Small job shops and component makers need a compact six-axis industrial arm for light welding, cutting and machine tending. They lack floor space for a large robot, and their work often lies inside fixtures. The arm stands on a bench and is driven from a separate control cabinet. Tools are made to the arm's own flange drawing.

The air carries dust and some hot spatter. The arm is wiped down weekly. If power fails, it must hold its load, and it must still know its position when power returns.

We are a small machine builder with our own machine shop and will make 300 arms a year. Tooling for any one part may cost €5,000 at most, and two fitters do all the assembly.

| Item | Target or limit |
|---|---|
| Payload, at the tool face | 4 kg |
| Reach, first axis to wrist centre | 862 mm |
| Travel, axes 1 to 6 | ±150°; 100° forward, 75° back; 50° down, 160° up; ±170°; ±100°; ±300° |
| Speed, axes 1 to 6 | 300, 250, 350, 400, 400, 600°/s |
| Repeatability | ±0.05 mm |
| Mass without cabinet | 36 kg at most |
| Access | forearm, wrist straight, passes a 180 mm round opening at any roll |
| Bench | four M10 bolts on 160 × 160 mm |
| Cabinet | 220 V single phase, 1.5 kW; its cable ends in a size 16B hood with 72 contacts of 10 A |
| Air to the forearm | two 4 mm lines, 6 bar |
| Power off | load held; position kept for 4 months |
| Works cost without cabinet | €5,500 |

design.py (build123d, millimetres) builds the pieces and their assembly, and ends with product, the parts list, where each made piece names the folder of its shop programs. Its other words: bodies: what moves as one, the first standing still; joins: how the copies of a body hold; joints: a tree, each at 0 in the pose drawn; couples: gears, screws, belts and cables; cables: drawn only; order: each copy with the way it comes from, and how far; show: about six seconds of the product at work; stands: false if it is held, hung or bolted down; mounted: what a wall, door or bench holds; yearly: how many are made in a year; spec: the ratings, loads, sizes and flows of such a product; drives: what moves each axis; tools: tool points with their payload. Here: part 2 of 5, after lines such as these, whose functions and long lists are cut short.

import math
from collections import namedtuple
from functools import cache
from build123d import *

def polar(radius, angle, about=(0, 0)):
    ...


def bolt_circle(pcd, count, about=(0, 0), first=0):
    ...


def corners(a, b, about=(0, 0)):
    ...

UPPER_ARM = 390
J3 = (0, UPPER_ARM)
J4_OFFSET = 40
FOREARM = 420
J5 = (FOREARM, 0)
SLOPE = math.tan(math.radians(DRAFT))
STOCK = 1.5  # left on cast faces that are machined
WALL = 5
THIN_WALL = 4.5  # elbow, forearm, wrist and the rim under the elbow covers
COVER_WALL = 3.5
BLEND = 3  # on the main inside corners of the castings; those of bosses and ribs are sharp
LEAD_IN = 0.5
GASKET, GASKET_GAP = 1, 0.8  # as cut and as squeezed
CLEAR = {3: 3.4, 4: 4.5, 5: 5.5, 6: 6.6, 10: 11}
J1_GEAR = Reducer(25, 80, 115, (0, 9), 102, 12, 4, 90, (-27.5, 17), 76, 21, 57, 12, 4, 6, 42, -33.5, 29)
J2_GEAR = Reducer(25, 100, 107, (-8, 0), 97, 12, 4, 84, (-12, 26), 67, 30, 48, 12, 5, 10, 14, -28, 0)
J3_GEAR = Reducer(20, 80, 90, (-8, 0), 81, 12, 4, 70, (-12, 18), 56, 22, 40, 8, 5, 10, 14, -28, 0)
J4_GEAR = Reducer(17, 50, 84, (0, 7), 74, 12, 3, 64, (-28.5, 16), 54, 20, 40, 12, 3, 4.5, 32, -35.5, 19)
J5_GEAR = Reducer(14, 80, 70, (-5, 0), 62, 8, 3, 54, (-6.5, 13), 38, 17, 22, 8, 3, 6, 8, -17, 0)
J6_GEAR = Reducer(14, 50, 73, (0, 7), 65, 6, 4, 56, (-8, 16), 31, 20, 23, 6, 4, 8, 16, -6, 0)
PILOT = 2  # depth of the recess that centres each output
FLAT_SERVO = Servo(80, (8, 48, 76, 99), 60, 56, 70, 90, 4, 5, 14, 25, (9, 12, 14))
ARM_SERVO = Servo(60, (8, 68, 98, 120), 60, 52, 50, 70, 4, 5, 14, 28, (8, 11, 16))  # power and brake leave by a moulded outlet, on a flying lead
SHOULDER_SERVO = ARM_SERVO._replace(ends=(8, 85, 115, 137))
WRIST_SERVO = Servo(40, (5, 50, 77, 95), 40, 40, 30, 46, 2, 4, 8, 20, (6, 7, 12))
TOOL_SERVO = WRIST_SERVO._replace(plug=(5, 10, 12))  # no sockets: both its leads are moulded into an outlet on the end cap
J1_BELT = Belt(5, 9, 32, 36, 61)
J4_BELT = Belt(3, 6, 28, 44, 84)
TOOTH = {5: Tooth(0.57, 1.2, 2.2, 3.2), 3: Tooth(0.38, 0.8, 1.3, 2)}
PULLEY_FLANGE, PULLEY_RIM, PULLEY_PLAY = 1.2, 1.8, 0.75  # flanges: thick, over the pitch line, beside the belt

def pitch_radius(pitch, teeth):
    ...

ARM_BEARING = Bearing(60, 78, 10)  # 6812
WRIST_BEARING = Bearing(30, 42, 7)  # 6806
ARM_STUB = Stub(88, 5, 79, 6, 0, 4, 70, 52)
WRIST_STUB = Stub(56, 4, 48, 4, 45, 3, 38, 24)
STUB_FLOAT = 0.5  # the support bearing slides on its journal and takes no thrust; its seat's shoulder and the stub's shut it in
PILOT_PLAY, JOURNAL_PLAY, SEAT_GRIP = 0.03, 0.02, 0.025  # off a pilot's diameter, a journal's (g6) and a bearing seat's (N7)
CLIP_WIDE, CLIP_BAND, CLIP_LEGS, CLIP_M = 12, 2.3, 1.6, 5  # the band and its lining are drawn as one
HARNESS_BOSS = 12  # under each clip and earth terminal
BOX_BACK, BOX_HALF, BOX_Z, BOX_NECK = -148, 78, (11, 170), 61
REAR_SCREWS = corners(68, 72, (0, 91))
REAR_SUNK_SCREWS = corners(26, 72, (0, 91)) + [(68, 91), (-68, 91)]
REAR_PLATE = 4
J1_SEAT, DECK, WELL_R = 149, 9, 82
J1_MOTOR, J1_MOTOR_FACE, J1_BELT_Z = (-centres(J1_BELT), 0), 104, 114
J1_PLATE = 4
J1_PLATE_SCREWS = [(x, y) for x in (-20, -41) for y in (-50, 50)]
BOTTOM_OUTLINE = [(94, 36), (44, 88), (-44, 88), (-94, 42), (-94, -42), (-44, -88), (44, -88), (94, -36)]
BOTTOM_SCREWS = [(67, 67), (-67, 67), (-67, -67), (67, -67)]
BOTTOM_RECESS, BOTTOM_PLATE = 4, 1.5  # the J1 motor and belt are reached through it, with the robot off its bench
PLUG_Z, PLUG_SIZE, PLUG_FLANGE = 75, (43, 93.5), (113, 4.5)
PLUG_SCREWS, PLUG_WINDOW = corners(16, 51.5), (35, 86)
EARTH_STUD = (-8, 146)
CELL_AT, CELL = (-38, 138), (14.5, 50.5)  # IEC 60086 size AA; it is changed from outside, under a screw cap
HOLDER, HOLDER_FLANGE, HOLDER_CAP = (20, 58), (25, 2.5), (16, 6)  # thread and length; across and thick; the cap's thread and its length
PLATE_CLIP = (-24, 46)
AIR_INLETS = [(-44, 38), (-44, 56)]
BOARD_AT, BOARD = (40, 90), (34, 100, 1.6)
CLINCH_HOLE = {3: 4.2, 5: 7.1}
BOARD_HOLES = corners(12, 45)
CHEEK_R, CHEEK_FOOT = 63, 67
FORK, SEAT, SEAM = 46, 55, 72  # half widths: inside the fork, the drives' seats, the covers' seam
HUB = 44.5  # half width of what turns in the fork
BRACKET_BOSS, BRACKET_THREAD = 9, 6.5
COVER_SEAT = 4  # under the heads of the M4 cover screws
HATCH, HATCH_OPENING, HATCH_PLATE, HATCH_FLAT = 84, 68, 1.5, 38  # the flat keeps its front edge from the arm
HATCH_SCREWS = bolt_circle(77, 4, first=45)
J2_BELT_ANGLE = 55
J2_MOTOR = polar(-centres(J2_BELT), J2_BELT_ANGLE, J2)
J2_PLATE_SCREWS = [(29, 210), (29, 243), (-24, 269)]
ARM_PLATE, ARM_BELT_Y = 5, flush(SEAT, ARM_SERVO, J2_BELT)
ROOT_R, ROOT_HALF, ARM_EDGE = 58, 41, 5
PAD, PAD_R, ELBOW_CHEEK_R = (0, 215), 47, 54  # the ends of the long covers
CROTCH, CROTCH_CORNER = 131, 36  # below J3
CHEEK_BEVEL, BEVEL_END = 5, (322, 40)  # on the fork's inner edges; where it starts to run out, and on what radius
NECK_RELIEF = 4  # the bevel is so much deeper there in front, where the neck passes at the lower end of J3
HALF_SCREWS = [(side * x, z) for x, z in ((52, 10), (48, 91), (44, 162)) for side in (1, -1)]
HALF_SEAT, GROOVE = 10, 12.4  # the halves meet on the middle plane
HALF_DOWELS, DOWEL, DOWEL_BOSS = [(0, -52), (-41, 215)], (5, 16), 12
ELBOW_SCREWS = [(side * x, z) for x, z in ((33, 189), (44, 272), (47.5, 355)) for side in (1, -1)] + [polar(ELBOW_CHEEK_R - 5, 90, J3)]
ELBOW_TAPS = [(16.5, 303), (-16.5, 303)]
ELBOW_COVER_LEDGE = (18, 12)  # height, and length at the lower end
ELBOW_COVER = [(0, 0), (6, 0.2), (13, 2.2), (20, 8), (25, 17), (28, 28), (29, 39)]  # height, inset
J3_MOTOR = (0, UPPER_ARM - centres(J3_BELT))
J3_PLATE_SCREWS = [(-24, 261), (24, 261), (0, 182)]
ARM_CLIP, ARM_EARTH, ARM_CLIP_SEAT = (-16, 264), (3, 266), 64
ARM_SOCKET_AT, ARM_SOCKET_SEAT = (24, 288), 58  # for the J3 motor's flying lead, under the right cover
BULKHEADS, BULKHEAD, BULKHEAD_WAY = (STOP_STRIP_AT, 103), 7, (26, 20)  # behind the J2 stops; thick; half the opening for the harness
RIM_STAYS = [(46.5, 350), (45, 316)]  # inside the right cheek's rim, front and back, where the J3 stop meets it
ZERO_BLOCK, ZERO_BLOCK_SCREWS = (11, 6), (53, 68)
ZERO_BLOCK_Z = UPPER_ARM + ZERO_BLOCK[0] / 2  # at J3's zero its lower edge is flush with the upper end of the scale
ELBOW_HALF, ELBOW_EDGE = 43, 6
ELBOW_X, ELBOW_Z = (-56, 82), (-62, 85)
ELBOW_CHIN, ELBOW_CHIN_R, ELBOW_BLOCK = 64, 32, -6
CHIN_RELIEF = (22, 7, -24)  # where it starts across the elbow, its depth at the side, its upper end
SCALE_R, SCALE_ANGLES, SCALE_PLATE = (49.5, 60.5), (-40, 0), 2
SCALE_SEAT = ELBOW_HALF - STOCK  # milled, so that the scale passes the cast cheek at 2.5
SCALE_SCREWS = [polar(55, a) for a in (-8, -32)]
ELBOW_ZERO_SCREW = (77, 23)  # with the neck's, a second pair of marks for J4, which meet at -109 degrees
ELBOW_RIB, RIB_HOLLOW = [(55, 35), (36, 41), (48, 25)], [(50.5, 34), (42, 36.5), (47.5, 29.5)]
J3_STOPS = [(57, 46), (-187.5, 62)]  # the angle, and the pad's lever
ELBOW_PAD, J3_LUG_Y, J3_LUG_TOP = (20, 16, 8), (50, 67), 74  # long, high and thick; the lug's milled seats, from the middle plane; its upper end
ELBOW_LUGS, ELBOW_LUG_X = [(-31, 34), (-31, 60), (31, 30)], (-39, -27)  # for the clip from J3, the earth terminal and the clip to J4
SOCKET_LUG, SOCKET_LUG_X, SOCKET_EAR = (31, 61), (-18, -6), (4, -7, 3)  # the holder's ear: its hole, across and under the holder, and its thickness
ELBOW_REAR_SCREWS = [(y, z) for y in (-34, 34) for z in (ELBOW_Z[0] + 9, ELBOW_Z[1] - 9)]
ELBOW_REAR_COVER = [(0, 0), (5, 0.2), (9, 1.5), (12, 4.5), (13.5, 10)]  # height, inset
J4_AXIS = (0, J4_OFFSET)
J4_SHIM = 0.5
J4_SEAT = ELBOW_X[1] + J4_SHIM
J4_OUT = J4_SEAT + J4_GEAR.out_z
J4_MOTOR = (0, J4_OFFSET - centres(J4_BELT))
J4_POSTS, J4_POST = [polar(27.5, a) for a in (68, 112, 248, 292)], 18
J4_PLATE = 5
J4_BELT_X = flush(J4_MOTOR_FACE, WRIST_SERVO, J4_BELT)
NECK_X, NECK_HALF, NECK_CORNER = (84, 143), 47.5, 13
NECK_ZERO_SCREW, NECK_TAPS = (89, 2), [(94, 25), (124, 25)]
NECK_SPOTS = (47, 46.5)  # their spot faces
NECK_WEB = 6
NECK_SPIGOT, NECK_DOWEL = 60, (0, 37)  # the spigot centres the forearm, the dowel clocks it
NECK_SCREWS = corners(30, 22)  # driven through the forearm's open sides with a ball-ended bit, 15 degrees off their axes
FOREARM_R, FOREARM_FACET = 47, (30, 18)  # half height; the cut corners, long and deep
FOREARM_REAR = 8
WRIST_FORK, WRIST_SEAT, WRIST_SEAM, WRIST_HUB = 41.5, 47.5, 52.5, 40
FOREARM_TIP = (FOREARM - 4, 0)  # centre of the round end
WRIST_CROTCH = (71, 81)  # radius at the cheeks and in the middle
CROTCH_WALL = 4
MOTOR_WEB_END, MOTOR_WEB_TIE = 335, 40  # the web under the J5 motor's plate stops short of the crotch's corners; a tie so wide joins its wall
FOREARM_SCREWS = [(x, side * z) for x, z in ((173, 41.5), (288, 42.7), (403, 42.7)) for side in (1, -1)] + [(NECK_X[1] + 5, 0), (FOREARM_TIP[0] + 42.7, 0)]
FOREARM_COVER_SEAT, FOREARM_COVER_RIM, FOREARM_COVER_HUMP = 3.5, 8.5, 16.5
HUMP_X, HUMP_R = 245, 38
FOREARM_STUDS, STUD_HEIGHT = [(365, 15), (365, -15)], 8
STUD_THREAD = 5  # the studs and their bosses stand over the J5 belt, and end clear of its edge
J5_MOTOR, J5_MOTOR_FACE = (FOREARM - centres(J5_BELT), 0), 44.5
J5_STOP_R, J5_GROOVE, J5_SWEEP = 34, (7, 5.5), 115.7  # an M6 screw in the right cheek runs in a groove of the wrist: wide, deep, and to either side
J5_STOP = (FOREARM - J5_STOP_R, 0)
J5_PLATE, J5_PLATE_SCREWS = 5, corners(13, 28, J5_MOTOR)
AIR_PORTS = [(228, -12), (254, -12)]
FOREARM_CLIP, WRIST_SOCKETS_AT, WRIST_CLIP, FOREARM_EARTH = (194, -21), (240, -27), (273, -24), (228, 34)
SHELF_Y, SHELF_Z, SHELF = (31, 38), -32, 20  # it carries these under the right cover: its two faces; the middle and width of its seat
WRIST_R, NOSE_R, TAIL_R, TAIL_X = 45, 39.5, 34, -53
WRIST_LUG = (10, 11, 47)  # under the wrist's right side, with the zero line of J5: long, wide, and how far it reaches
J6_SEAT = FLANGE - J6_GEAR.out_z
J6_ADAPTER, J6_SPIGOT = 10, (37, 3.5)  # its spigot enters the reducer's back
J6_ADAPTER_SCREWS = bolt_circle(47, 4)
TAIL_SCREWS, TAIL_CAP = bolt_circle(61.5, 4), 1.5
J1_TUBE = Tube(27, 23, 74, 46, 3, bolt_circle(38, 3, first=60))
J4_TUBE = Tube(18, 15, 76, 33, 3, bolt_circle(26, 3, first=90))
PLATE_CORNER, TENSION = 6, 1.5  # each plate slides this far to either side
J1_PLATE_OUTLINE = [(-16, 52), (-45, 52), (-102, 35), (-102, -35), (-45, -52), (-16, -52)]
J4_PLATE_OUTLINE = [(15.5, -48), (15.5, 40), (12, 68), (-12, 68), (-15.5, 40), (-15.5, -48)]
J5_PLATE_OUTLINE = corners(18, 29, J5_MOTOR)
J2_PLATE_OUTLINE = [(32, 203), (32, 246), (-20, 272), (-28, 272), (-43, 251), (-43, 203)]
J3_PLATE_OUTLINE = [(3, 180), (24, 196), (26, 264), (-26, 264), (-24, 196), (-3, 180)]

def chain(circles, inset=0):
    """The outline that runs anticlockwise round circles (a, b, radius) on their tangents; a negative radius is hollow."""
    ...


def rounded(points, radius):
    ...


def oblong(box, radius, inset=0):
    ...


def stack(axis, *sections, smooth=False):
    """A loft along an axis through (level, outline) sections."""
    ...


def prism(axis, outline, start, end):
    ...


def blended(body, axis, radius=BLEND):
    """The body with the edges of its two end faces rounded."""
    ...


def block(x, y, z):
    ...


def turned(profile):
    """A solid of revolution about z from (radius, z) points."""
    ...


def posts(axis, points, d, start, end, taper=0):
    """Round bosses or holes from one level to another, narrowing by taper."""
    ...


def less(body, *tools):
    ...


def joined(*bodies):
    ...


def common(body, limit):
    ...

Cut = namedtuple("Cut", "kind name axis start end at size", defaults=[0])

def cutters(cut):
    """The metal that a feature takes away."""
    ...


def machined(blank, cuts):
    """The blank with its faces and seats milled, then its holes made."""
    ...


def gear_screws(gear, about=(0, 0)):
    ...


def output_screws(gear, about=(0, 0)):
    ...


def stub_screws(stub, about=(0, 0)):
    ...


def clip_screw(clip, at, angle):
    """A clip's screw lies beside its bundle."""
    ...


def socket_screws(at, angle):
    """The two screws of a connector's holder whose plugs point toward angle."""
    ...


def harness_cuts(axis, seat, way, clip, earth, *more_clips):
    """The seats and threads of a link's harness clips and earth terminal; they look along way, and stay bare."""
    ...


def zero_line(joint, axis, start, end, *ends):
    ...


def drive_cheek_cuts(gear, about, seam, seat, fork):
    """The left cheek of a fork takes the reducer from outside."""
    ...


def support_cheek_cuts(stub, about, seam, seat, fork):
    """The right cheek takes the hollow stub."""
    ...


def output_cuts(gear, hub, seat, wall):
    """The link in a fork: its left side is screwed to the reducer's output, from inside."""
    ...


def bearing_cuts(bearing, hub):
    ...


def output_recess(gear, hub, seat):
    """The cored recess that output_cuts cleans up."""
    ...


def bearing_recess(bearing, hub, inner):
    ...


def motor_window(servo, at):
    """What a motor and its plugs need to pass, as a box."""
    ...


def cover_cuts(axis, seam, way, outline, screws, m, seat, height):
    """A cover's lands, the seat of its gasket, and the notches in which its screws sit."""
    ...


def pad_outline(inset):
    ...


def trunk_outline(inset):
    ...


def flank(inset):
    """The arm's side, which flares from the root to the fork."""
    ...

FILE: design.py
def flank_edges(trunk):
    """Where the flank meets the trunk's front and back."""
    return [e for e in trunk.edges() if e.bounding_box().min.Y > 10 and abs(e.center().X) + abs(e.center().Z - 120) / 3 > 42]


def crotch(grow):
    """The room that the elbow sweeps."""
    return prism("x", oblong((-FORK, UPPER_ARM - CROTCH, FORK, 2 * UPPER_ARM), CROTCH_CORNER, -grow), -80, 80)


def cheek_bevel():
    """What the bevel takes off the inner edge of a cheek."""
    inner, outer, (level, radius) = FORK - 1, FORK + CHEEK_BEVEL + NECK_RELIEF + 1, BEVEL_END
    half = PAD_R + (ELBOW_CHEEK_R - PAD_R) * (level - PAD[1]) / (UPPER_ARM - PAD[1])
    foot = [(side * half, level - radius - 15, 15) for side in (-1, 1)]
    edge = [(*J3, ELBOW_CHEEK_R), (-half - radius, level, -radius), *foot, (half - NECK_RELIEF + radius, level, -radius)]
    cone = stack("y", (inner, chain(edge, CHEEK_BEVEL + 0.5)), (outer, chain(edge, -NECK_RELIEF - 1.5)))
    return less(block((-80, 80), (inner, outer), (level - radius, 2 * UPPER_ARM)), cone)


ARM_BOSSES = clip_screw("upper arm", ARM_CLIP, 180), ARM_EARTH
ARM_SOCKET_SCREWS = socket_screws(ARM_SOCKET_AT, -90)


@cache
def arm_half_skin(way):
    """The left (1) or the right (-1) half, both drawn on the left."""
    low, high = -STOCK, SEAM + STOCK
    with BuildPart() as skin:
        add(stack("y", *[(y, trunk_outline((y - SEAM) * SLOPE)) for y in (low, high)]))
        add(flank(0), mode=Mode.INTERSECT)
        fillet(flank_edges(skin), ARM_EDGE)
        add(stack("y", *[(y, pad_outline((y - SEAM) * SLOPE)) for y in (low, high)]))
        add(posts("y", [(0, 0)], 102, ROOT_HALF - 4, HUB + STOCK, 5))
        add(stack("y", (SEAT + STOCK, pad_outline(THIN_WALL + 0.4)), (high + 1, pad_outline(THIN_WALL - 0.1))), mode=Mode.SUBTRACT)  # room under the cover
        add(posts("y", ELBOW_SCREWS, 9.6, SEAT, high, 1.5))
        add(stack("y", *[(y, oblong((-34, 285, 34, 336 if way > 0 else 304), 8, inset)) for y, inset in ((FORK + WALL, 1), (SEAT + STOCK + 1, 0))]), mode=Mode.SUBTRACT)
        if way < 0:
            add(posts("y", ARM_BOSSES, HARNESS_BOSS + 1, SEAT, ARM_CLIP_SEAT + STOCK, 3))
            add(stack("y", (FORK + WALL - 1, rounded(ARM_SOCKET_SCREWS, 5)), (ARM_SOCKET_SEAT + STOCK, rounded(ARM_SOCKET_SCREWS, 4.5))))
            for side in (1, -1):
                stay = [(side * x, z) for x, z in RIM_STAYS]
                add(stack("y", (SEAT, rounded(stay, 5)), (SEAM - 2, rounded(stay, 4.5))))
    return skin.part


@cache
def arm_half_room(way):
    floor = SEAT + STOCK
    with BuildPart() as room:
        add(prism("y", trunk_outline(WALL - 0.5), -STOCK - 2, SEAM))
        add(flank(WALL), mode=Mode.INTERSECT)
        fillet(flank_edges(room), BLEND)
        add(prism("y", oblong((5 - PAD_R, PAD[1] - 8, PAD_R - 5, UPPER_ARM - CROTCH + 9), 5), -STOCK - 2, FORK))  # cores out the corners under the crotch
        add(crotch(WALL - 1), mode=Mode.SUBTRACT)
        add(posts("y", [PAD], 2 * PAD_R + 4, FORK, SEAM + 1), mode=Mode.SUBTRACT)
        add(posts("y", HALF_SCREWS, GROOVE + 8, -5, SEAM if way > 0 else 18) + posts("y", HALF_DOWELS, DOWEL_BOSS, -5, 14), mode=Mode.SUBTRACT)
        root = SEAT - J2_GEAR.out_z - 8 - STOCK if way > 0 else HUB - ARM_BEARING.width - 3
        add(posts("y", [(0, 0)], 2 * ROOT_R - (16 if way > 0 else 24), root, SEAM), mode=Mode.SUBTRACT)
        if way > 0:  # below the lowest screws the hub runs out into the wall and the dowel's boss
            add(block((-ROOT_R, ROOT_R), (root, SEAM), (-ROOT_R, HALF_SCREWS[0][1])), mode=Mode.SUBTRACT)
            add(posts("y", HALF_DOWELS[:1], DOWEL_BOSS, 0, root), mode=Mode.SUBTRACT)
        opening = oblong((-BULKHEAD_WAY[0], -2 * BULKHEAD_WAY[1], BULKHEAD_WAY[0], BULKHEAD_WAY[1]), 14)
        for z in BULKHEADS:
            bulkhead = block((-70, 70), (-5, SEAM), (z - BULKHEAD / 2, z + BULKHEAD / 2))
            add(less(bulkhead, prism("z", opening, z - BULKHEAD, z + BULKHEAD)), mode=Mode.SUBTRACT)
        add(crotch(0))
        add(cheek_bevel())
        if way > 0:
            x0, z0, x1, z1 = motor_window(ARM_SERVO, J3_MOTOR)
            for box in ((x0, z0, -x0, z1), (0, z0 + 15, x1, z1)):  # the motor, and its plugs
                add(prism("y", oblong(box, 4), FORK - 8, floor + 1))
            add(posts("y", [J3], J3_GEAR.body - 2 * STOCK, FORK - 1, floor + 1))
            add(output_recess(J2_GEAR, HUB, SEAT))
        else:
            add(prism("y", chain([(*PAD, PAD_R - 6), (25, 240, 13), (-25, 240, 13)]), FORK - 12, floor + 1))  # the harness's way
            add(posts("y", [J3], ARM_STUB.pilot - 2 * STOCK, FORK - 1, floor + 1))
            add(mirror(bearing_recess(ARM_BEARING, HUB, 20), Plane.XZ, mode=Mode.PRIVATE))
    return room.part


def arm_half_cuts(way):
    shared = [
        Cut("face", "joint face", "y", -way * STOCK, 0, (-62, -62, 62, 300)),
        Cut("face", "seam", "y", way * (SEAM + STOCK), way * SEAM, (-58, 164, 58, 448)),
        Cut("sink", "hub", "y", way * (HUB + STOCK), way * HUB, [(0, 0)], 106),
        Cut("tap", "cover screws", "y", way * SEAM, way * (SEAM - 8.5), ELBOW_SCREWS, 4),
    ]
    if way < 0:
        return shared + [
            Cut("ream", "dowels, pressed in", "y", 0, -10, HALF_DOWELS, DOWEL[0] - 0.02),
            Cut("tap", "screws that join the halves", "y", 0, -12, HALF_SCREWS, 5),
            *bearing_cuts(ARM_BEARING, HUB),
            *support_cheek_cuts(ARM_STUB, J3, SEAM, SEAT, FORK),
            *harness_cuts("y", -ARM_CLIP_SEAT, -1, *ARM_BOSSES),
            Cut("slot", "seat of the socket", "y", -ARM_SOCKET_SEAT - STOCK, -ARM_SOCKET_SEAT, [ARM_SOCKET_SCREWS], 12),
            Cut("tap", "holder of the socket", "y", -ARM_SOCKET_SEAT, 6.5 - ARM_SOCKET_SEAT, ARM_SOCKET_SCREWS, 3),
            zero_line("J2", "y", -ROOT_HALF - 2, -ROOT_HALF, (0, CHEEK_R - 3), (0, CHEEK_R + 11)),
        ]
    grooves = [((x, z), (x + math.copysign(12, x), z)) for x, z in HALF_SCREWS]
    (x0, z0), (x1, z1) = HALF_DOWELS
    in_line = [polar(k, math.degrees(math.atan2(z1 - z0, x1 - x0)), (x1, z1)) for k in (-0.6, 0.6)]
    return shared + [
        Cut("ream", "first dowel", "y", 0, 10, HALF_DOWELS[:1], DOWEL[0] + 0.02),
        Cut("slot", "slot for the second dowel", "y", 0, 7, [in_line], DOWEL[0] + 0.04),
        Cut("drill", "screws that join the halves", "y", 0, HALF_SEAT + 1, HALF_SCREWS, CLEAR[5]),
        Cut("slot", "grooves for their heads", "y", 57, HALF_SEAT, grooves, GROOVE),
        *output_cuts(J2_GEAR, HUB, SEAT, 8),
        *drive_cheek_cuts(J3_GEAR, J3, SEAM, SEAT, FORK),
        Cut("pocket", "seat of the motor plate", "y", SEAM, SEAT, J3_PLATE_OUTLINE, PLATE_CORNER + TENSION),
        Cut("tap through", "motor plate screws", "y", SEAT, FORK - 0.5, J3_PLATE_SCREWS, 5),
        Cut("slot", "seat of the zero block", "x", ELBOW_CHEEK_R + 2, ELBOW_CHEEK_R - 1, [((FORK, ZERO_BLOCK_Z), (SEAM, ZERO_BLOCK_Z))], ZERO_BLOCK[0] + 1),
        *[Cut(kind, "zero block screw", "x", ELBOW_CHEEK_R - 1, ELBOW_CHEEK_R - 6, [(y, ZERO_BLOCK_Z)], 3) for kind, y in zip(("tap", "tap through"), ZERO_BLOCK_SCREWS)],
    ]


def make_left_upper_arm():
    return machined(less(arm_half_skin(1), arm_half_room(1)), arm_half_cuts(1))


def make_right_upper_arm():
    with BuildPart() as blank:
        mirror(less(arm_half_skin(-1), arm_half_room(-1)), Plane.XZ)
    return machined(blank.part, arm_half_cuts(-1))


def dished(axis, outline, face, way, rows, wall=0):
    """A cover's dome from (height, inset) rows, or the room inside it; it starts in the stock of the lands."""
    sections = [(-GASKET_GAP - STOCK - bool(wall), rows[0][1] + wall)]
    for k in range(1, len(rows)):
        (h0, i0), (height, inset), (h1, i1) = rows[k - 1], rows[k], rows[min(k + 1, len(rows) - 1)]
        lean = math.atan2(i1 - i0, h1 - h0)
        sections.append((height - wall * math.sin(lean), inset + wall * math.cos(lean)))
    return stack(axis, *[(face + way * height, outline(inset)) for height, inset in sections], smooth=True)


def elbow_cover_ledge(wall):
    """The dome stops short of the cover's lower end."""
    (height, length), centre = ELBOW_COVER_LEDGE, (PAD[0], PAD[1] + ELBOW_COVER_LEDGE[1])
    level = SEAM + GASKET_GAP + height - wall
    return less(block((-60, 60), (level, level + 30), (PAD[1] - 60, centre[1])), *posts("y", [centre], 2 * (PAD_R + 1 - wall), level - 1, level + 31, 20))


ELBOW_COVER_TOP = SEAM + GASKET_GAP + ELBOW_COVER[-1][0] + 1  # the faces of its bracket bosses


@cache
def elbow_cover_skin():
    with BuildPart() as skin:
        add(dished("y", pad_outline, SEAM + GASKET_GAP, 1, ELBOW_COVER))
        add(elbow_cover_ledge(0), mode=Mode.SUBTRACT)
        add(posts("y", ELBOW_TAPS, BRACKET_BOSS + 1, ELBOW_COVER_TOP - 4, ELBOW_COVER_TOP, 5))
    return skin.part


@cache
def elbow_cover_room():
    face, top = SEAM + GASKET_GAP, ELBOW_COVER_TOP
    bosses = posts("y", ELBOW_SCREWS, 15, top, face - 4, 2) + posts("y", ELBOW_TAPS, BRACKET_BOSS + 2, top, top - BRACKET_THREAD - 4.5, 3)
    return less(dished("y", pad_outline, face, 1, ELBOW_COVER, COVER_WALL), elbow_cover_ledge(COVER_WALL), *bosses)


def elbow_cover_cuts():
    taps = Cut("tap", "bracket threads", "y", ELBOW_COVER_TOP, ELBOW_COVER_TOP - BRACKET_THREAD, ELBOW_TAPS, 4)
    return [*cover_cuts("y", SEAM, 1, pad_outline(0), ELBOW_SCREWS, 4, COVER_SEAT, 24), taps]


def make_elbow_cover():
    return machined(less(elbow_cover_skin(), elbow_cover_room()), elbow_cover_cuts())


# ================================================================ elbow, its rear cover, and the neck


def elbow_outline(inset):
    (low, high), r = ELBOW_Z, 12
    back, front = ELBOW_X[0] - 30, ELBOW_X[1] + 30
    chin = (ELBOW_CHIN - ELBOW_CHIN_R, low + ELBOW_CHIN_R, ELBOW_CHIN_R)
    return chain([(back, low + r, r), chin, (ELBOW_CHIN + 6, ELBOW_BLOCK - 6, -6), (front, ELBOW_BLOCK + r, r), (front, high - r, r), (back, high - r, r)], inset)


def chin_relief(wall):
    """The chin is eased on the left, beside the zero scale."""
    (start, depth, top), centre = CHIN_RELIEF, (ELBOW_CHIN - ELBOW_CHIN_R, ELBOW_Z[0] + ELBOW_CHIN_R)
    taper = math.degrees(math.atan(depth / (ELBOW_HALF - start)))
    cone = posts("y", [centre], 2 * (ELBOW_CHIN_R + 1 - wall), start - 3, ELBOW_HALF + 2, taper)
    field = (centre[0] + 6 - wall, ELBOW_Z[0] - 3, ELBOW_X[1], top + wall)
    return less(stack("y", (start - 2, oblong(field, 3, 1)), (ELBOW_HALF + 1, oblong(field, 3))), *cone)


CHEEK_LEAN = math.degrees(math.asin((ELBOW_CHEEK_R - PAD_R) / (UPPER_ARM - PAD[1])))
RIM = ELBOW_CHEEK_R + (SEAM - sum(J3_LUG_Y) / 2) * SLOPE  # from J3 to the cheek's edges, where the pads meet them


def rim_normal(stop):
    """The way that the cheek's edge faces at a stop of J3, seen from the elbow."""
    return stop[0] - CHEEK_LEAN if stop[0] > 0 else stop[0] + 180 + CHEEK_LEAN


def off_rim(stop, out, along=0):
    """A point of the elbow that then lies so far off the edge, and so far beyond the pad's middle."""
    return polar(stop[1] + along, rim_normal(stop) - math.copysign(90, stop[0]), polar(RIM + out, rim_normal(stop)))


def j3_lug(inset):
    (down, up), face, r = J3_STOPS, ELBOW_PAD[2] - STOCK, 3
    front = ELBOW_X[1] + 2 * r
    circles = [off_rim(down, face + r, -8), off_rim(down, face + r, 18), (front, J3_LUG_TOP), off_rim(up, face + r, J3_LUG_TOP + 5 - up[1])]
    return chain([(*at, r) for at in circles], inset)


@cache
def elbow_skin():
    with BuildPart() as skin:
        add(stack("y", *[(y, elbow_outline((abs(y) - ELBOW_HALF / 2) * SLOPE)) for y in (-ELBOW_HALF, 0, ELBOW_HALF)]))
        sides = skin.edges().group_by(Axis.Y)
        fillet(sides[0] + sides[-1], ELBOW_EDGE)
        flare = [(4 - ELBOW_HALF, -7), (-ELBOW_HALF, -6.5), (-ELBOW_HALF - BLEND, -2.5), (-J3_LUG_Y[0], -0.5), (-J3_LUG_Y[1], -0.1)]
        add(stack("y", *[(y, j3_lug(inset)) for y, inset in flare]))
        add(block((ELBOW_X[0] - STOCK, ELBOW_X[1] + STOCK), (-80, 60), (-90, 110)), mode=Mode.INTERSECT)
        add(chin_relief(0), mode=Mode.SUBTRACT)
        for way in (1, -1):
            add(posts("y", [(0, 0)], 96, way * (ELBOW_HALF - 2), way * (HUB + STOCK), 10))
        add(stack("y", (ELBOW_HALF - 1, rounded(ELBOW_RIB, 2)), (HUB + STOCK, rounded(ELBOW_RIB, 1))))
    return skin.part


SCALE_GROOVE = Cut("groove", "seat of the zero scale", "y", ELBOW_HALF + 0.5, SCALE_SEAT, (sum(SCALE_R) / 2, *SCALE_ANGLES), SCALE_R[1] - SCALE_R[0] + 1.5)


@cache
def elbow_room():
    inner, front = ELBOW_HALF - THIN_WALL, ELBOW_X[1] - 9
    with BuildPart() as room:
        add(blended(prism("y", elbow_outline(THIN_WALL), -inner, inner), "y"))
        add(block((ELBOW_X[0] - 3, front), (-60, 60), (-90, 110)), mode=Mode.INTERSECT)
        add(chin_relief(THIN_WALL), mode=Mode.SUBTRACT)
        add(posts("x", ELBOW_REAR_SCREWS, 13, ELBOW_X[0] - 4, ELBOW_X[0] + 14), mode=Mode.SUBTRACT)
        for (y, z), (seat, back) in [(at, ELBOW_LUG_X) for at in ELBOW_LUGS] + [(SOCKET_LUG, SOCKET_LUG_X)]:
            lug = rounded([(y, z), (math.copysign(ELBOW_HALF, y), z)], HARNESS_BOSS / 2)
            add(prism("x", lug, seat - STOCK, back), mode=Mode.SUBTRACT)
        add(cutters(SCALE_GROOVE._replace(start=ELBOW_HALF, end=SCALE_SEAT - THIN_WALL, size=SCALE_GROOVE.size + 6)), mode=Mode.SUBTRACT)  # backs the scale's seat
        add(block((front - 19, front), (-ELBOW_HALF, -J4_GEAR.body / 2 - 1.5), (ELBOW_BLOCK, ELBOW_Z[1])), mode=Mode.SUBTRACT)  # backs the lug of the J3 stop
        add(posts("y", [(0, 0)], J3_GEAR.body + 12, SEAT - J3_GEAR.out_z - 6 - STOCK, HUB), mode=Mode.SUBTRACT)
        add(posts("y", [(0, 0)], ARM_BEARING.outer + 12, ARM_BEARING.width + 3 - HUB, -HUB), mode=Mode.SUBTRACT)
        add(output_recess(J3_GEAR, HUB, SEAT))
        add(bearing_recess(ARM_BEARING, HUB, 20))
        add(posts("x", [J4_AXIS], J4_GEAR.body - 2 * STOCK, front - 1, ELBOW_X[1] + 3))
    return room.part


def elbow_cuts():
    (back, front), mill = ELBOW_X, 12
    seats = [[off_rim(stop, ELBOW_PAD[2] - mill / 2, along) for along in (-18, 18)] for stop in J3_STOPS]
    return [
        Cut("sink", "right hub", "y", -HUB - STOCK, -HUB, [(0, 0)], 100),
        Cut("slot", "seats of the J3 stop pads", "y", -J3_LUG_Y[1] - 0.5, -J3_LUG_Y[0], seats, mill),
        *bearing_cuts(ARM_BEARING, HUB),
        Cut("sink", "left hub", "y", HUB + STOCK, HUB, [(0, 0)], 100),
        *output_cuts(J3_GEAR, HUB, SEAT, 6),
        Cut("pocket", "top of the rib", "y", HUB + STOCK, HUB, ELBOW_RIB, 4),
        Cut("pocket", "hollow of the rib", "y", HUB, ELBOW_HALF, RIB_HOLLOW, 1.5),
        SCALE_GROOVE,
        Cut("tap through", "zero scale screws", "y", SCALE_SEAT, SCALE_SEAT - THIN_WALL - 0.5, SCALE_SCREWS, 3),
        Cut("tap", "J4 zero screw", "y", ELBOW_HALF, ELBOW_HALF - 6, [ELBOW_ZERO_SCREW], 3),
        Cut("face", "front face", "x", front + STOCK, front, (-72, -10, 48, 90)),
        zero_line("J4", "x", front, front - 1, (-NECK_HALF, J4_OFFSET), (-J3_LUG_Y[1], J4_OFFSET)),
        Cut("bore", "pilot of the J4 reducer", "x", front, front - 10, [J4_AXIS], J4_GEAR.body),
        Cut("tap", "reducer screws", "x", front, front - 6, gear_screws(J4_GEAR, J4_AXIS), J4_GEAR.m),
        Cut("face", "rear face", "x", back - STOCK, back, (-48, -66, 48, 90)),
        Cut("tap", "cover screws", "x", back, back + 8.5, ELBOW_REAR_SCREWS, 4),
        *harness_cuts("x", ELBOW_LUG_X[0], -1, *ELBOW_LUGS),
        Cut("sink", "seat of the sockets", "x", SOCKET_LUG_X[0] - STOCK, SOCKET_LUG_X[0], [SOCKET_LUG], HARNESS_BOSS + 2),
        Cut("tap", "holder of the sockets", "x", SOCKET_LUG_X[0], SOCKET_LUG_X[0] + 8, [SOCKET_LUG], CLIP_M),
    ]


def make_elbow():
    return machined(less(elbow_skin(), elbow_room()), elbow_cuts())


def elbow_rear_outline(inset):
    return oblong((-ELBOW_HALF, ELBOW_Z[0], ELBOW_HALF, ELBOW_Z[1]), ELBOW_EDGE + 1, inset)


@cache
def elbow_rear_cover_skin():
    return dished("x", elbow_rear_outline, ELBOW_X[0] - GASKET_GAP, -1, ELBOW_REAR_COVER)


@cache
def elbow_rear_cover_room():
    face = ELBOW_X[0] - GASKET_GAP
    return less(dished("x", elbow_rear_outline, face, -1, ELBOW_REAR_COVER, COVER_WALL), *posts("x", ELBOW_REAR_SCREWS, 18, face - 15, face + 4, 2))


def elbow_rear_cover_cuts():
    *joint, heads = cover_cuts("x", ELBOW_X[0], -1, elbow_rear_outline(0), ELBOW_REAR_SCREWS, 4, COVER_SEAT, 14)
    return [*joint, heads._replace(at=[((y, z), (math.copysign(ELBOW_HALF, y), z)) for y, z in ELBOW_REAR_SCREWS])]


def make_elbow_rear_cover():
    return machined(less(elbow_rear_cover_skin(), elbow_rear_cover_room()), elbow_rear_cover_cuts())


def neck_outline(inset, r=6):
    flat, short = NECK_HALF - r, NECK_HALF - NECK_CORNER - r * math.tan(math.radians(22.5))
    quarter = [(flat, -short), (flat, short)]
    return chain([(*polar(math.hypot(*p), math.degrees(math.atan2(p[1], p[0])) + turn), r) for turn in (0, 90, 180, 270) for p in quarter], inset)


@cache
def neck_skin():
    back, front = NECK_X[0] - STOCK, NECK_X[1] + STOCK
    return stack("x", (back, neck_outline(0)), (front, neck_outline((front - back) * SLOPE)))


NECK_STEPS = [(J4_GEAR.flange + 2.5, J4_SEAT + J4_GEAR.flange_z[1] + 5), (J4_GEAR.body + 3, J4_OUT - PILOT)]  # diameter, x of the floor


@cache
def neck_room():
    back, front, web = NECK_X[0] - 3, NECK_X[1] - 6, J4_OUT + NECK_WEB + STOCK
    with BuildPart() as room:
        add(blended(prism("x", neck_outline(WALL + 0.5, 9), web, front), "x"))
        add(posts("x", NECK_SCREWS, 15, front - 13, front + 1) + posts("x", [NECK_DOWEL], 13, front - 9, front + 1), mode=Mode.SUBTRACT)
        for d, x in NECK_STEPS:
            add(posts("x", [(0, 0)], d - 2 * STOCK, back, x - STOCK))
        add(posts("x", [(0, 0)], J4_TUBE.outer - 2 * STOCK, back, web + 1))
        add(posts("x", [(0, 0)], NECK_SPIGOT - 2 * STOCK, front - 1, NECK_X[1] + 3))
    return room.part


def neck_cuts():
    (back, front), web, square = NECK_X, J4_OUT + NECK_WEB, (-50, -50, 50, 50)
    return [
        Cut("face", "front face", "x", front + STOCK, front, square),
        Cut("bore", "pilot of the forearm", "x", front, front - 7, [(0, 0)], NECK_SPIGOT),
        Cut("sink", "seat of the output screws", "x", web + STOCK, web, [(0, 0)], 50),
        Cut("tap", "forearm screws", "x", front, front - 14, NECK_SCREWS, 6),
        Cut("ream", "dowel, pressed in", "x", front, front - 11, [NECK_DOWEL], DOWEL[0] - 0.02),
        Cut("face", "rear face", "x", back - STOCK, back, square),
        *[Cut("sink", "room for the reducer", "x", back, x, [(0, 0)], d) for d, x in NECK_STEPS],
        Cut("bore", "pilot of the J4 output", "x", J4_OUT - PILOT, J4_OUT, [(0, 0)], J4_GEAR.out),
        Cut("bore", "seat of the cable tube", "x", J4_OUT, web + 1, [(0, 0)], J4_TUBE.outer),
        Cut("drill", "output screws", "x", J4_OUT, web + 1, output_screws(J4_GEAR), CLEAR[J4_GEAR.out_m]),
        Cut("tap through", "cable tube screws", "x", J4_OUT, web + 0.5, J4_TUBE.screws, 3),
        Cut("sink", "spot face", "z", NECK_HALF, NECK_SPOTS[0], [NECK_ZERO_SCREW], 8),
        Cut("tap through", "J4 zero screw", "z", NECK_SPOTS[0], NECK_HALF - 5, [NECK_ZERO_SCREW], 3),
        Cut("sink", "spot faces", "y", NECK_HALF, NECK_SPOTS[1], NECK_TAPS, 8),
        Cut("tap", "rear bracket thread", "y", NECK_SPOTS[1], NECK_SPOTS[1] - 7.5, NECK_TAPS[:1], 4),
        Cut("tap through", "front bracket thread", "y", NECK_SPOTS[1], NECK_HALF - WALL - 1, NECK_TAPS[1:], 4),
        zero_line("J4", "y", -NECK_HALF - 0.5, 1 - NECK_HALF, (back - 1, 0), (back + 8, 0)),
    ]


def make_neck():
    return machined(less(neck_skin(), neck_room()), neck_cuts())


# ================================================================ forearm and its covers


def forearm_outline(inset, back=NECK_X[1], r=6):
    """The seam: round at the wrist, with cut corners at the neck."""
    long, deep = FOREARM_FACET
    half = [(NECK_X[1] + long + 1.5, FOREARM_R - r, r), (back + r, FOREARM_R - deep - 3.5, r)]
    return chain([(*FOREARM_TIP, FOREARM_R), *half, *[(x, -z, r) for x, z, r in reversed(half)]], inset)

def wrist_crotch(grow):
    """The room that the wrist sweeps."""
    cheek, middle = (r + grow for r in WRIST_CROTCH)
    half = WRIST_FORK + grow
    with BuildPart() as swept:
        with BuildSketch():
            with BuildLine():
                ThreePointArc((FOREARM + cheek, -half), (FOREARM + middle, 0), (FOREARM + cheek, half))
                Polyline((FOREARM + cheek, half), (FOREARM, half), (FOREARM, -half), (FOREARM + cheek, -half))
            make_face()
        revolve(axis=Axis((FOREARM, 0, 0), (0, 1, 0)))
    return swept.part


SHELF_CLIP_SCREWS = [clip_screw("forearm", FOREARM_CLIP, -90), clip_screw("wrist lead", WRIST_CLIP, -90)]
WRIST_SOCKET_SCREWS = socket_screws(WRIST_SOCKETS_AT, 0)


@cache
def forearm_skin():
    back, side, (long, deep) = NECK_X[1] - STOCK, WRIST_SEAM + STOCK, FOREARM_FACET
    with BuildPart() as skin:
        with BuildSketch(Plane.XZ):
            with BuildLine():
                tip = CenterArc(FOREARM_TIP, FOREARM_R, -90, 180)
                Polyline(tip @ 1, (back, FOREARM_R), (back, -FOREARM_R), tip @ 0)
            make_face()
        extrude(amount=side, both=True)
        for y, z in corners(1, 1):  # the neck's cut corners run out along the forearm
            with BuildSketch(Plane((NECK_X[1] + long, y * WRIST_SEAM, z * FOREARM_R), z_dir=(-deep, y * long, z * long))):
                Circle(70)
            extrude(amount=20, mode=Mode.SUBTRACT)
        add(posts("x", [(0, 0)], NECK_SPIGOT + 2 * STOCK, back - 4, back + 1))
    return skin.part


@cache
def forearm_room():
    floor, rear, web = WRIST_SEAT + STOCK, NECK_X[1] + FOREARM_REAR + STOCK, J5_MOTOR[0] - 30
    side, inner = WRIST_SEAM + 3, FOREARM_R - THIN_WALL
    pocket = forearm_outline(THIN_WALL, rear - THIN_WALL)
    with BuildPart() as room:
        add(prism("y", pocket, -side, side))
        add(block((rear, rear + 40), (-26, 26), (-inner, inner)))
        add(common(wrist_crotch(CROTCH_WALL), block((0, FOREARM), (-floor, floor), (-60, 60))), mode=Mode.SUBTRACT)
        add(posts("y", [J5], 2 * (WRIST_CROTCH[0] + WALL), -floor, floor), mode=Mode.SUBTRACT)  # the cheeks end with the crotch's wall, so its corners are cored out
        faces, tie = (J5_MOTOR_FACE - 7, J5_MOTOR_FACE + STOCK), MOTOR_WEB_TIE / 2
        motor_web = joined(block((web, MOTOR_WEB_END), faces, (-60, 60)), block((MOTOR_WEB_END, FOREARM - WRIST_CROTCH[0]), faces, (-tie, tie)))
        x0, z0, x1, z1 = motor_window(WRIST_SERVO, J5_MOTOR)
        add(less(motor_web, prism("y", oblong((2 * J5_MOTOR[0] - x1 - 4, z0, 2 * J5_MOTOR[0] - x0, z1), 3), 0, side)), mode=Mode.SUBTRACT)
        for way in (1, -1):
            add(posts("y", FOREARM_SCREWS, 8.4, way * (WRIST_SEAM - 11), way * (side + 1)), mode=Mode.SUBTRACT)
        shelves = [oblong((x - 7, -2 * FOREARM_R, WRIST_CLIP[0] + 7, z + edge), 7) for (x, z), edge in ((SHELF_CLIP_SCREWS[0], 6), (WRIST_SOCKET_SCREWS[0], 4.5))]
        for ledge in (*shelves, rounded([FOREARM_EARTH, (FOREARM_EARTH[0], FOREARM_R)], HARNESS_BOSS / 2)):
            add(prism("y", ledge, -SHELF_Y[0], -SHELF_Y[1] - STOCK), mode=Mode.SUBTRACT)
        add(posts("z", AIR_PORTS, 18, -FOREARM_R, 8 - FOREARM_R), mode=Mode.SUBTRACT)
        add(wrist_crotch(0))
        add(posts("y", [J5], J5_GEAR.body - 2 * STOCK, 0, floor + 1))
        add(posts("y", [J5], WRIST_STUB.pilot - 2 * STOCK, 0, -floor - 1))
        add(posts("x", [(0, 0)], NECK_SPIGOT - 14, NECK_X[1] - 8, rear + 1))
    return room.part


def forearm_cuts():
    back, rear = NECK_X[1], NECK_X[1] + FOREARM_REAR
    seam, heads = (138, -50, 476, 50), [((rear + 6, -27), (rear + 6, 27))]
    cuts, seat, through = [], -SHELF_Y[1], 0.5 - SHELF_Y[0]
    for way, hand in ((1, "left"), (-1, "right")):
        cuts += [
            Cut("face", f"{hand} seam", "y", way * (WRIST_SEAM + STOCK), way * WRIST_SEAM, seam),
            Cut("slot", "seat of the neck screws", "y", way * WRIST_SEAM, way * 22, heads, 12),
            Cut("tap", "cover screws", "y", way * WRIST_SEAM, way * (WRIST_SEAM - 6.5), FOREARM_SCREWS, 3),
        ]
    return cuts + [
        *drive_cheek_cuts(J5_GEAR, J5, WRIST_SEAM, WRIST_SEAT, WRIST_FORK),
        Cut("pocket", "seat of the motor plate", "y", WRIST_SEAM, J5_MOTOR_FACE, J5_PLATE_OUTLINE, PLATE_CORNER + TENSION),
        Cut("tap through", "motor plate screws", "y", J5_MOTOR_FACE, J5_MOTOR_FACE - 7.5, J5_PLATE_SCREWS, 4),
        *support_cheek_cuts(WRIST_STUB, J5, WRIST_SEAM, WRIST_SEAT, WRIST_FORK),
        Cut("slot", "seat of the clips and sockets", "y", seat - STOCK, seat, [[(x, SHELF_Z) for x, _ in SHELF_CLIP_SCREWS]], SHELF),
        Cut("sink", "bare seat of the earth terminal", "y", seat - STOCK, seat, [FOREARM_EARTH], HARNESS_BOSS + 2),
        Cut("tap through", "harness clips", "y", seat, through, SHELF_CLIP_SCREWS, CLIP_M),
        Cut("tap through", "earth screw", "y", seat, through, [FOREARM_EARTH], 4),
        Cut("tap through", "holder of the sockets", "y", seat, through, WRIST_SOCKET_SCREWS, 3),
        Cut("sink", "seat of the J5 stop screw", "y", -WRIST_SEAT - STOCK - 0.5, -WRIST_SEAT, [J5_STOP], 12),
        Cut("tap through", "J5 stop screw", "y", -WRIST_SEAT, 0.5 - WRIST_FORK, [J5_STOP], 6),
        Cut("ring", "rear face and spigot", "x", back - 4 - STOCK, back, [(0, 0)], (NECK_SPIGOT - PILOT_PLAY, 140)),
        Cut("face", "end of the spigot", "x", back - 4 - STOCK, back - 4, (-35, -35, 35, 35)),
        Cut("drill", "neck screws", "x", back, rear + 1, NECK_SCREWS, CLEAR[6]),
        Cut("slot", "slot for the dowel", "x", back, back + 6.5, [[(NECK_DOWEL[0], NECK_DOWEL[1] + k) for k in (-0.6, 0.6)]], DOWEL[0] + 0.04),
        Cut("tap through", "air ports", "z", -FOREARM_R - 0.5, 8.5 - FOREARM_R, AIR_PORTS, 8),
        zero_line("J5", "z", -FOREARM_R - 0.5, 1 - FOREARM_R, (FOREARM, 1 - WRIST_FORK), (FOREARM, -WRIST_SEAT - 1)),
    ]


def make_forearm():
    return machined(less(forearm_skin(), forearm_room()), forearm_cuts())


FOREARM_COVER_Y = [WRIST_SEAM + GASKET_GAP + height for height in (0, FOREARM_COVER_RIM, FOREARM_COVER_HUMP)]
HUMP = [(HUMP_X, 0, HUMP_R), (*FOREARM_TIP, HUMP_R)]


@cache
def forearm_cover_skin():
    _, rim, top = FOREARM_COVER_Y
    with BuildPart() as skin:
        add(stack("y", (WRIST_SEAM - STOCK, forearm_outline(0)), (rim, forearm_outline(0.5))))
        fillet(skin.edges().group_by(Axis.Y)[-1], 3.5)
        add(stack("y", (rim - 1, chain(HUMP, -1)), (top, chain(HUMP, 11))))
        fillet(skin.edges().group_by(Axis.Y)[-1], 12)
    return skin.part


@cache
def forearm_cover_room():
    face, rim, top = FOREARM_COVER_Y
    with BuildPart() as room:
        add(stack("y", (WRIST_SEAM - STOCK - 1, forearm_outline(COVER_WALL)), (rim - COVER_WALL, forearm_outline(COVER_WALL + 0.6))))
        add(posts("y", FOREARM_SCREWS, 11, rim, face - 4, 2), mode=Mode.SUBTRACT)
        add(stack("y", (rim - COVER_WALL - 1, chain(HUMP, 1)), (top - COVER_WALL, chain(HUMP, 13))))
        add(posts("y", FOREARM_STUDS, 9, top, top - STUD_THREAD, 5), mode=Mode.SUBTRACT)
    return room.part


def forearm_cover_cuts():
    top = FOREARM_COVER_Y[2]
    studs = Cut("tap through", "bracket studs", "y", top, top - STUD_THREAD - 0.5, FOREARM_STUDS, 3)
    return [*cover_cuts("y", WRIST_SEAM, 1, forearm_outline(0), FOREARM_SCREWS, 3, FOREARM_COVER_SEAT, 11), studs]


def make_forearm_cover():
    return machined(less(forearm_cover_skin(), forearm_cover_room()), forearm_cover_cuts())


# ================================================================ wrist


@cache
def wrist_skin():
    with BuildPart() as skin:
        with BuildSketch(Plane.XZ):
            Circle(WRIST_R)
        extrude(amount=WRIST_HUB + STOCK, both=True)
        fillet(skin.edges().filter_by(GeomType.CIRCLE), 11)
        add(posts("x", [(0, 0)], 2 * NOSE_R, 0, J6_SEAT + STOCK))
        add(posts("x", [(0, 0)], 2 * TAIL_R, TAIL_X - STOCK, 0))
        (long, wide, reach), side = WRIST_LUG, WRIST_HUB + STOCK - 0.1
        lug = (-long / 2, -side, long / 2, wide - side)
        add(stack("z", (-TAIL_R, oblong(lug, 2)), (-reach, oblong(lug, 2, 0.4))))
    return skin.part


@cache
def wrist_room():
    left, right = WRIST_SEAT - J5_GEAR.out_z - 5.5 - STOCK, WRIST_BEARING.width + 2.5 - WRIST_HUB
    with BuildPart() as room:
        add(posts("x", [(0, 0)], J6_GEAR.body, TAIL_X - 3, J6_SEAT - 22))
        add(posts("y", [(0, 0)], 2 * (WRIST_R - THIN_WALL), right, left))
        add(posts("y", [(0, 0)], J5_GEAR.body + 10, left, WRIST_HUB), mode=Mode.SUBTRACT)
        add(posts("x", [(0, 0)], J6_GEAR.body - 2 * STOCK, J6_SEAT - 23, J6_SEAT + 3))
        add(output_recess(J5_GEAR, WRIST_HUB, WRIST_SEAT))
        add(bearing_recess(WRIST_BEARING, WRIST_HUB, 25))
    return room.part


def wrist_cuts():
    side, end = (-48, -48, 48, 48), (-42, -42, 42, 42)
    return [
        Cut("face", "right side", "y", -WRIST_HUB - STOCK, -WRIST_HUB, side),
        *bearing_cuts(WRIST_BEARING, WRIST_HUB),
        Cut("groove", "groove of the J5 stop", "y", -WRIST_HUB, J5_GROOVE[1] - WRIST_HUB, (J5_STOP_R, 180 - J5_SWEEP, 180 + J5_SWEEP), J5_GROOVE[0]),
        zero_line("J5", "y", -WRIST_HUB, 2 - WRIST_HUB, (0, 5 - WRIST_LUG[2]), (0, -WRIST_LUG[2] - 1)),
        Cut("face", "left side", "y", WRIST_HUB + STOCK, WRIST_HUB, side),
        *output_cuts(J5_GEAR, WRIST_HUB, WRIST_SEAT, 5.5),
        Cut("face", "nose", "x", J6_SEAT + STOCK, J6_SEAT, end),
        Cut("bore", "pilot of the J6 reducer", "x", J6_SEAT, J6_SEAT - 24, [(0, 0)], J6_GEAR.body),
        Cut("tap", "reducer screws", "x", J6_SEAT, J6_SEAT - 10.5, gear_screws(J6_GEAR), J6_GEAR.m),
        Cut("face", "tail", "x", TAIL_X - STOCK, TAIL_X, end),
        Cut("tap", "cap screws", "x", TAIL_X, TAIL_X + 6, TAIL_SCREWS, 3),
    ]


def make_wrist():
    return machined(less(wrist_skin(), wrist_room()), wrist_cuts())


# ================================================================ turned pieces


def stub_profile(stub, bearing, seat, hub):
    """Flange below z = 0, then the pilot for the cheek and the journal for the support bearing."""
    step, end, c = seat - hub - STUB_FLOAT, seat - hub + bearing.width, LEAD_IN
    flange, pilot, journal, bore = stub.flange / 2, (stub.pilot - PILOT_PLAY) / 2, (bearing.bore - JOURNAL_PLAY) / 2, stub.bore / 2
    outside = [(flange, -stub.thick), (flange, 0), (pilot, 0), (pilot, step - c), (pilot - c, step), (journal, step), (journal, end - c), (journal - c, end)]
    return [*outside, (bore + c, end), (bore, end - c), (bore, 1.5 - stub.thick), (bore + 1.5, -stub.thick)]


ARM_STUB_PROFILE = stub_profile(ARM_STUB, ARM_BEARING, SEAT, HUB)
WRIST_STUB_PROFILE = stub_profile(WRIST_STUB, WRIST_BEARING, WRIST_SEAT, WRIST_HUB)


def stub_cuts(stub):
    return [Cut("drill", "flange screws", "z", -stub.thick, 0.5, stub_screws(stub), CLEAR[stub.m])]


def make_arm_stub():
    return machined(turned(ARM_STUB_PROFILE), stub_cuts(ARM_STUB))


def make_wrist_stub():
    return machined(turned(WRIST_STUB_PROFILE), stub_cuts(WRIST_STUB))


def tube_profile(tube):
    """The flange lies on z = 0; the tube lines the reducer's bore below it."""
    flange, outer, bore, c = tube.flange / 2, tube.outer / 2 - 0.05, tube.bore / 2, LEAD_IN
    return [(flange, tube.thick), (flange, 0), (outer, 0), (outer, c - tube.length), (outer - c, -tube.length), (bore, -tube.length), (bore, tube.thick - 1), (bore + 1, tube.thick)]


def tube_cuts(tube):
    return [Cut("drill", "flange screws", "z", tube.thick, -0.5, tube.screws, CLEAR[3])]


def make_j1_cable_tube():
    return machined(turned(tube_profile(J1_TUBE)), tube_cuts(J1_TUBE))


def make_j4_cable_tube():
    return machined(turned(tube_profile(J4_TUBE)), tube_cuts(J4_TUBE))


def pulley_sizes(belt, teeth):
    """Radius over the teeth and over the flanges, and half the toothed width."""
    radius = pitch_radius(belt.pitch, teeth)
    return radius - TOOTH[belt.pitch].land, radius + PULLEY_RIM, belt.width / 2 + PULLEY_PLAY


def pulley_grooves(belt, teeth):
    tooth, (outer, _, half) = TOOTH[belt.pitch], pulley_sizes(belt, teeth)
    ends = [[polar(r, 360 * k / teeth) for r in (outer - tooth.depth + tooth.groove / 2, outer + tooth.groove / 2)] for k in range(teeth)]
    return Cut("slot", "tooth grooves", "z", half, -half, ends, tooth.groove)


def input_screws(gear):
    return bolt_circle((gear.shaft + gear.bore) / 2, 6)


def hollow_pulley_profile(belt, gear, seat, web):
    """The belt's middle is z = 0; the reducer's input shaft ends at seat, in a recess over the web."""
    outer, _, half = pulley_sizes(belt, belt.driven)
    low, shaft, bore = seat - web, gear.shaft / 2 + 0.01, gear.bore / 2
    return [(outer, low), (outer, half), (shaft + LEAD_IN, half), (shaft, half - LEAD_IN), (shaft, seat), (bore, seat), (bore, low)]


def hollow_pulley_cuts(belt, gear, seat, web):
    grooves = pulley_grooves(belt, belt.driven)
    screws = Cut("drill", "screws to the input shaft", "z", seat, seat - web - 0.5, input_screws(gear), CLEAR[3])
    return [grooves._replace(end=seat - web - 0.3), screws]


J1_PULLEY = (J1_BELT, J1_GEAR, J1_SEAT + J1_GEAR.shaft_z - J1_BELT_Z, 8)
J4_PULLEY = (J4_BELT, J4_GEAR, J4_SEAT + J4_GEAR.shaft_z - J4_BELT_X, 6)


def make_j1_hollow_pulley():
    return machined(turned(hollow_pulley_profile(*J1_PULLEY)), hollow_pulley_cuts(*J1_PULLEY))


def make_j4_hollow_pulley():
    return machined(turned(hollow_pulley_profile(*J4_PULLEY)), hollow_pulley_cuts(*J4_PULLEY))


def motor_screws(servo, about=(0, 0)):
    return bolt_circle(servo.pcd, servo.holes, about, 45)


O_RING, O_RING_ROOM = (J6_SPIGOT[0], 1.5), (41.2, 1.15)  # bore and cord; its recess in the reducer's back, round the spigot


def adapter_profile():
    """The motor's face is z = 0. One bore takes the motor's pilot, and the spigot round it centres both on the reducer; the rim is clear of the wrist."""
    rim, bore, spigot, c = J6_GEAR.body / 2 - 0.5, TOOL_SERVO.pilot / 2 + 0.01, (J6_SPIGOT[0] - JOURNAL_PLAY) / 2, LEAD_IN
    top, end = J6_ADAPTER, J6_ADAPTER + J6_SPIGOT[1]
    return [(rim, 0), (rim, top), (spigot, top), (spigot, end - c), (spigot - c, end), (bore + c, end), (bore, end - c), (bore, c), (bore + c, 0)]


def adapter_cuts():
    return [
        Cut("drill", "screws to the reducer", "z", 0, J6_ADAPTER + 0.5, J6_ADAPTER_SCREWS, CLEAR[3]),
        Cut("tap through", "motor screws", "z", 0, J6_ADAPTER + 0.5, motor_screws(TOOL_SERVO), TOOL_SERVO.m),
    ]


def make_j6_adapter():
    return machined(turned(adapter_profile()), adapter_cuts())


# ================================================================ pieces cut from sheet


def sheet(outline, thickness, *holes, cuts=()):
    """A flat piece on z = 0. holes are (points, diameter) pairs; cuts are drilled or tapped afterwards."""
    with BuildPart() as plate:
        with BuildSketch():
            add(outline)
            for points, d in holes:
                with Locations(points):
                    Circle(d / 2, mode=Mode.SUBTRACT)
        extrude(amount=thickness)
        for cut in cuts:
            add(cutters(cut), mode=Mode.SUBTRACT)
    return plate.part


def disc(d):
    return Face(Wire.make_circle(d / 2))


def tapped_in(thickness, name, points, m):
    return Cut("tap through", name, "z", thickness, 0, points, m)


def slotted(outline, screws, m, angle):
    """A motor plate's outline with its slots, which run along the belt."""
    with BuildSketch() as plate:
        add(rounded(outline, PLATE_CORNER))
        with Locations(screws):
            SlotCenterToCenter(2 * TENSION, CLEAR[m] + 0.2, rotation=angle, mode=Mode.SUBTRACT)
    return plate.sketch


J4_PLATE_SCREWS = [(y, z + J4_OFFSET) for y, z in J4_POSTS]
MOTOR_PLATE_TAPS = {
    "J1": tapped_in(J1_PLATE, "motor screws", motor_screws(FLAT_SERVO, J1_MOTOR), FLAT_SERVO.m),
    "J2": tapped_in(ARM_PLATE, "motor screws", motor_screws(SHOULDER_SERVO, J2_MOTOR), SHOULDER_SERVO.m),
    "J3": tapped_in(ARM_PLATE, "motor screws", motor_screws(ARM_SERVO, J3_MOTOR), ARM_SERVO.m),
    "J4": tapped_in(J4_PLATE, "motor screws", bolt_circle(WRIST_SERVO.pcd, 2, J4_MOTOR, 135), WRIST_SERVO.m),
    "J5": tapped_in(J5_PLATE, "motor screws", bolt_circle(WRIST_SERVO.pcd, 2, J5_MOTOR, 135), WRIST_SERVO.m),
}
PILOT_HOLE = 0.3  # over the motor's pilot


def make_j1_motor_plate():
    with BuildSketch() as fork:  # open toward the reducer's pulley
        add(slotted(J1_PLATE_OUTLINE, J1_PLATE_SCREWS, 5, 0))
        Circle(pulley_sizes(J1_BELT, J1_BELT.driven)[1] + 3, mode=Mode.SUBTRACT)
        Rectangle(-2 * J1_MOTOR[0], 40, mode=Mode.SUBTRACT)
    return sheet(fork.sketch, J1_PLATE, ([J1_MOTOR], FLAT_SERVO.pilot + PILOT_HOLE), cuts=[MOTOR_PLATE_TAPS["J1"]])


def make_j2_motor_plate():
    return sheet(slotted(J2_PLATE_OUTLINE, J2_PLATE_SCREWS, 5, J2_BELT_ANGLE), ARM_PLATE, ([J2_MOTOR], SHOULDER_SERVO.pilot + PILOT_HOLE), cuts=[MOTOR_PLATE_TAPS["J2"]])


def make_j3_motor_plate():
    return sheet(slotted(J3_PLATE_OUTLINE, J3_PLATE_SCREWS, 5, 90), ARM_PLATE, ([J3_MOTOR], ARM_SERVO.pilot + PILOT_HOLE), cuts=[MOTOR_PLATE_TAPS["J3"]])


def make_j4_motor_plate():
    with BuildSketch() as plate:
        add(slotted(J4_PLATE_OUTLINE, J4_PLATE_SCREWS, 3, 90))
        with Locations(J4_AXIS):  # clears the cable tube and the heads of the pulley's screws
            SlotCenterToCenter(2 * TENSION, J4_GEAR.shaft + 1, rotation=90, mode=Mode.SUBTRACT)
    return sheet(plate.sketch, J4_PLATE, ([J4_MOTOR], WRIST_SERVO.pilot + PILOT_HOLE), cuts=[MOTOR_PLATE_TAPS["J4"]])


def make_j5_motor_plate():
    return sheet(slotted(J5_PLATE_OUTLINE, J5_PLATE_SCREWS, 4, 0), J5_PLATE, ([J5_MOTOR], WRIST_SERVO.pilot + PILOT_HOLE), cuts=[MOTOR_PLATE_TAPS["J5"]])


def moved(points, by):
    return [(a + by[0], b + by[1]) for a, b in points]


REAR_OUTLINE = (2.5 - BOX_HALF, BOX_Z[0], BOX_HALF - 2.5, BOX_Z[1])
HARNESS_POST_AT = clip_screw("plate", PLATE_CLIP, 90)
REAR_PLATE_HOLES = [
    tapped_in(REAR_PLATE, "connector and earth", [*moved(PLUG_SCREWS, (0, PLUG_Z)), EARTH_STUD], 4),
    Cut("drill", "board posts", "z", REAR_PLATE, 0, moved(BOARD_HOLES, BOARD_AT), CLINCH_HOLE[3]),
    Cut("drill", "post of the clip", "z", REAR_PLATE, 0, [HARNESS_POST_AT], CLINCH_HOLE[CLIP_M]),
    Cut("countersunk", "screws to the base", "z", 0, REAR_PLATE, REAR_SUNK_SCREWS, 4),
]


def make_rear_plate():
    wide, high = PLUG_WINDOW
    with BuildSketch() as plate:
        add(oblong(REAR_OUTLINE, 4))
        add(oblong((-wide / 2, PLUG_Z - high / 2, wide / 2, PLUG_Z + high / 2), 2), mode=Mode.SUBTRACT)  # cut-out of a size 16B housing
    return sheet(plate.sketch, REAR_PLATE, (REAR_SCREWS, CLEAR[4]), (AIR_INLETS, 8.4), ([CELL_AT], HOLDER[0] + 0.4), cuts=REAR_PLATE_HOLES)


def make_bottom_plate():
    return sheet(rounded(BOTTOM_OUTLINE, 8), BOTTOM_PLATE, (BOTTOM_SCREWS, CLEAR[4]))


def make_hatch():
    return sheet(disc(HATCH) - oblong((HATCH_FLAT, -HATCH, HATCH, HATCH), 2), HATCH_PLATE, (HATCH_SCREWS, CLEAR[3]))


def make_tail_cap():
    return sheet(disc(2 * TAIL_R), TAIL_CAP, (TAIL_SCREWS, CLEAR[3]))


def make_j4_shim():
    outline = oblong((0.5 - ELBOW_HALF, ELBOW_BLOCK + 0.5, ELBOW_HALF - 0.5, ELBOW_Z[1] - 0.5), ELBOW_EDGE)
    return sheet(outline, J4_SHIM, ([J4_AXIS], J4_GEAR.body + 0.5), (gear_screws(J4_GEAR, J4_AXIS), CLEAR[J4_GEAR.m]))


def make_zero_block():
    wide, thick = ZERO_BLOCK
    outline = oblong((FORK + 0.5, ZERO_BLOCK_Z - wide / 2, SEAM, ZERO_BLOCK_Z + wide / 2), 2)
    return sheet(outline, thick, ([(y, ZERO_BLOCK_Z) for y in ZERO_BLOCK_SCREWS], CLEAR[3]))


SCALE_HOLES = Cut("countersunk", "screws", "z", 0, SCALE_PLATE, SCALE_SCREWS, 3)
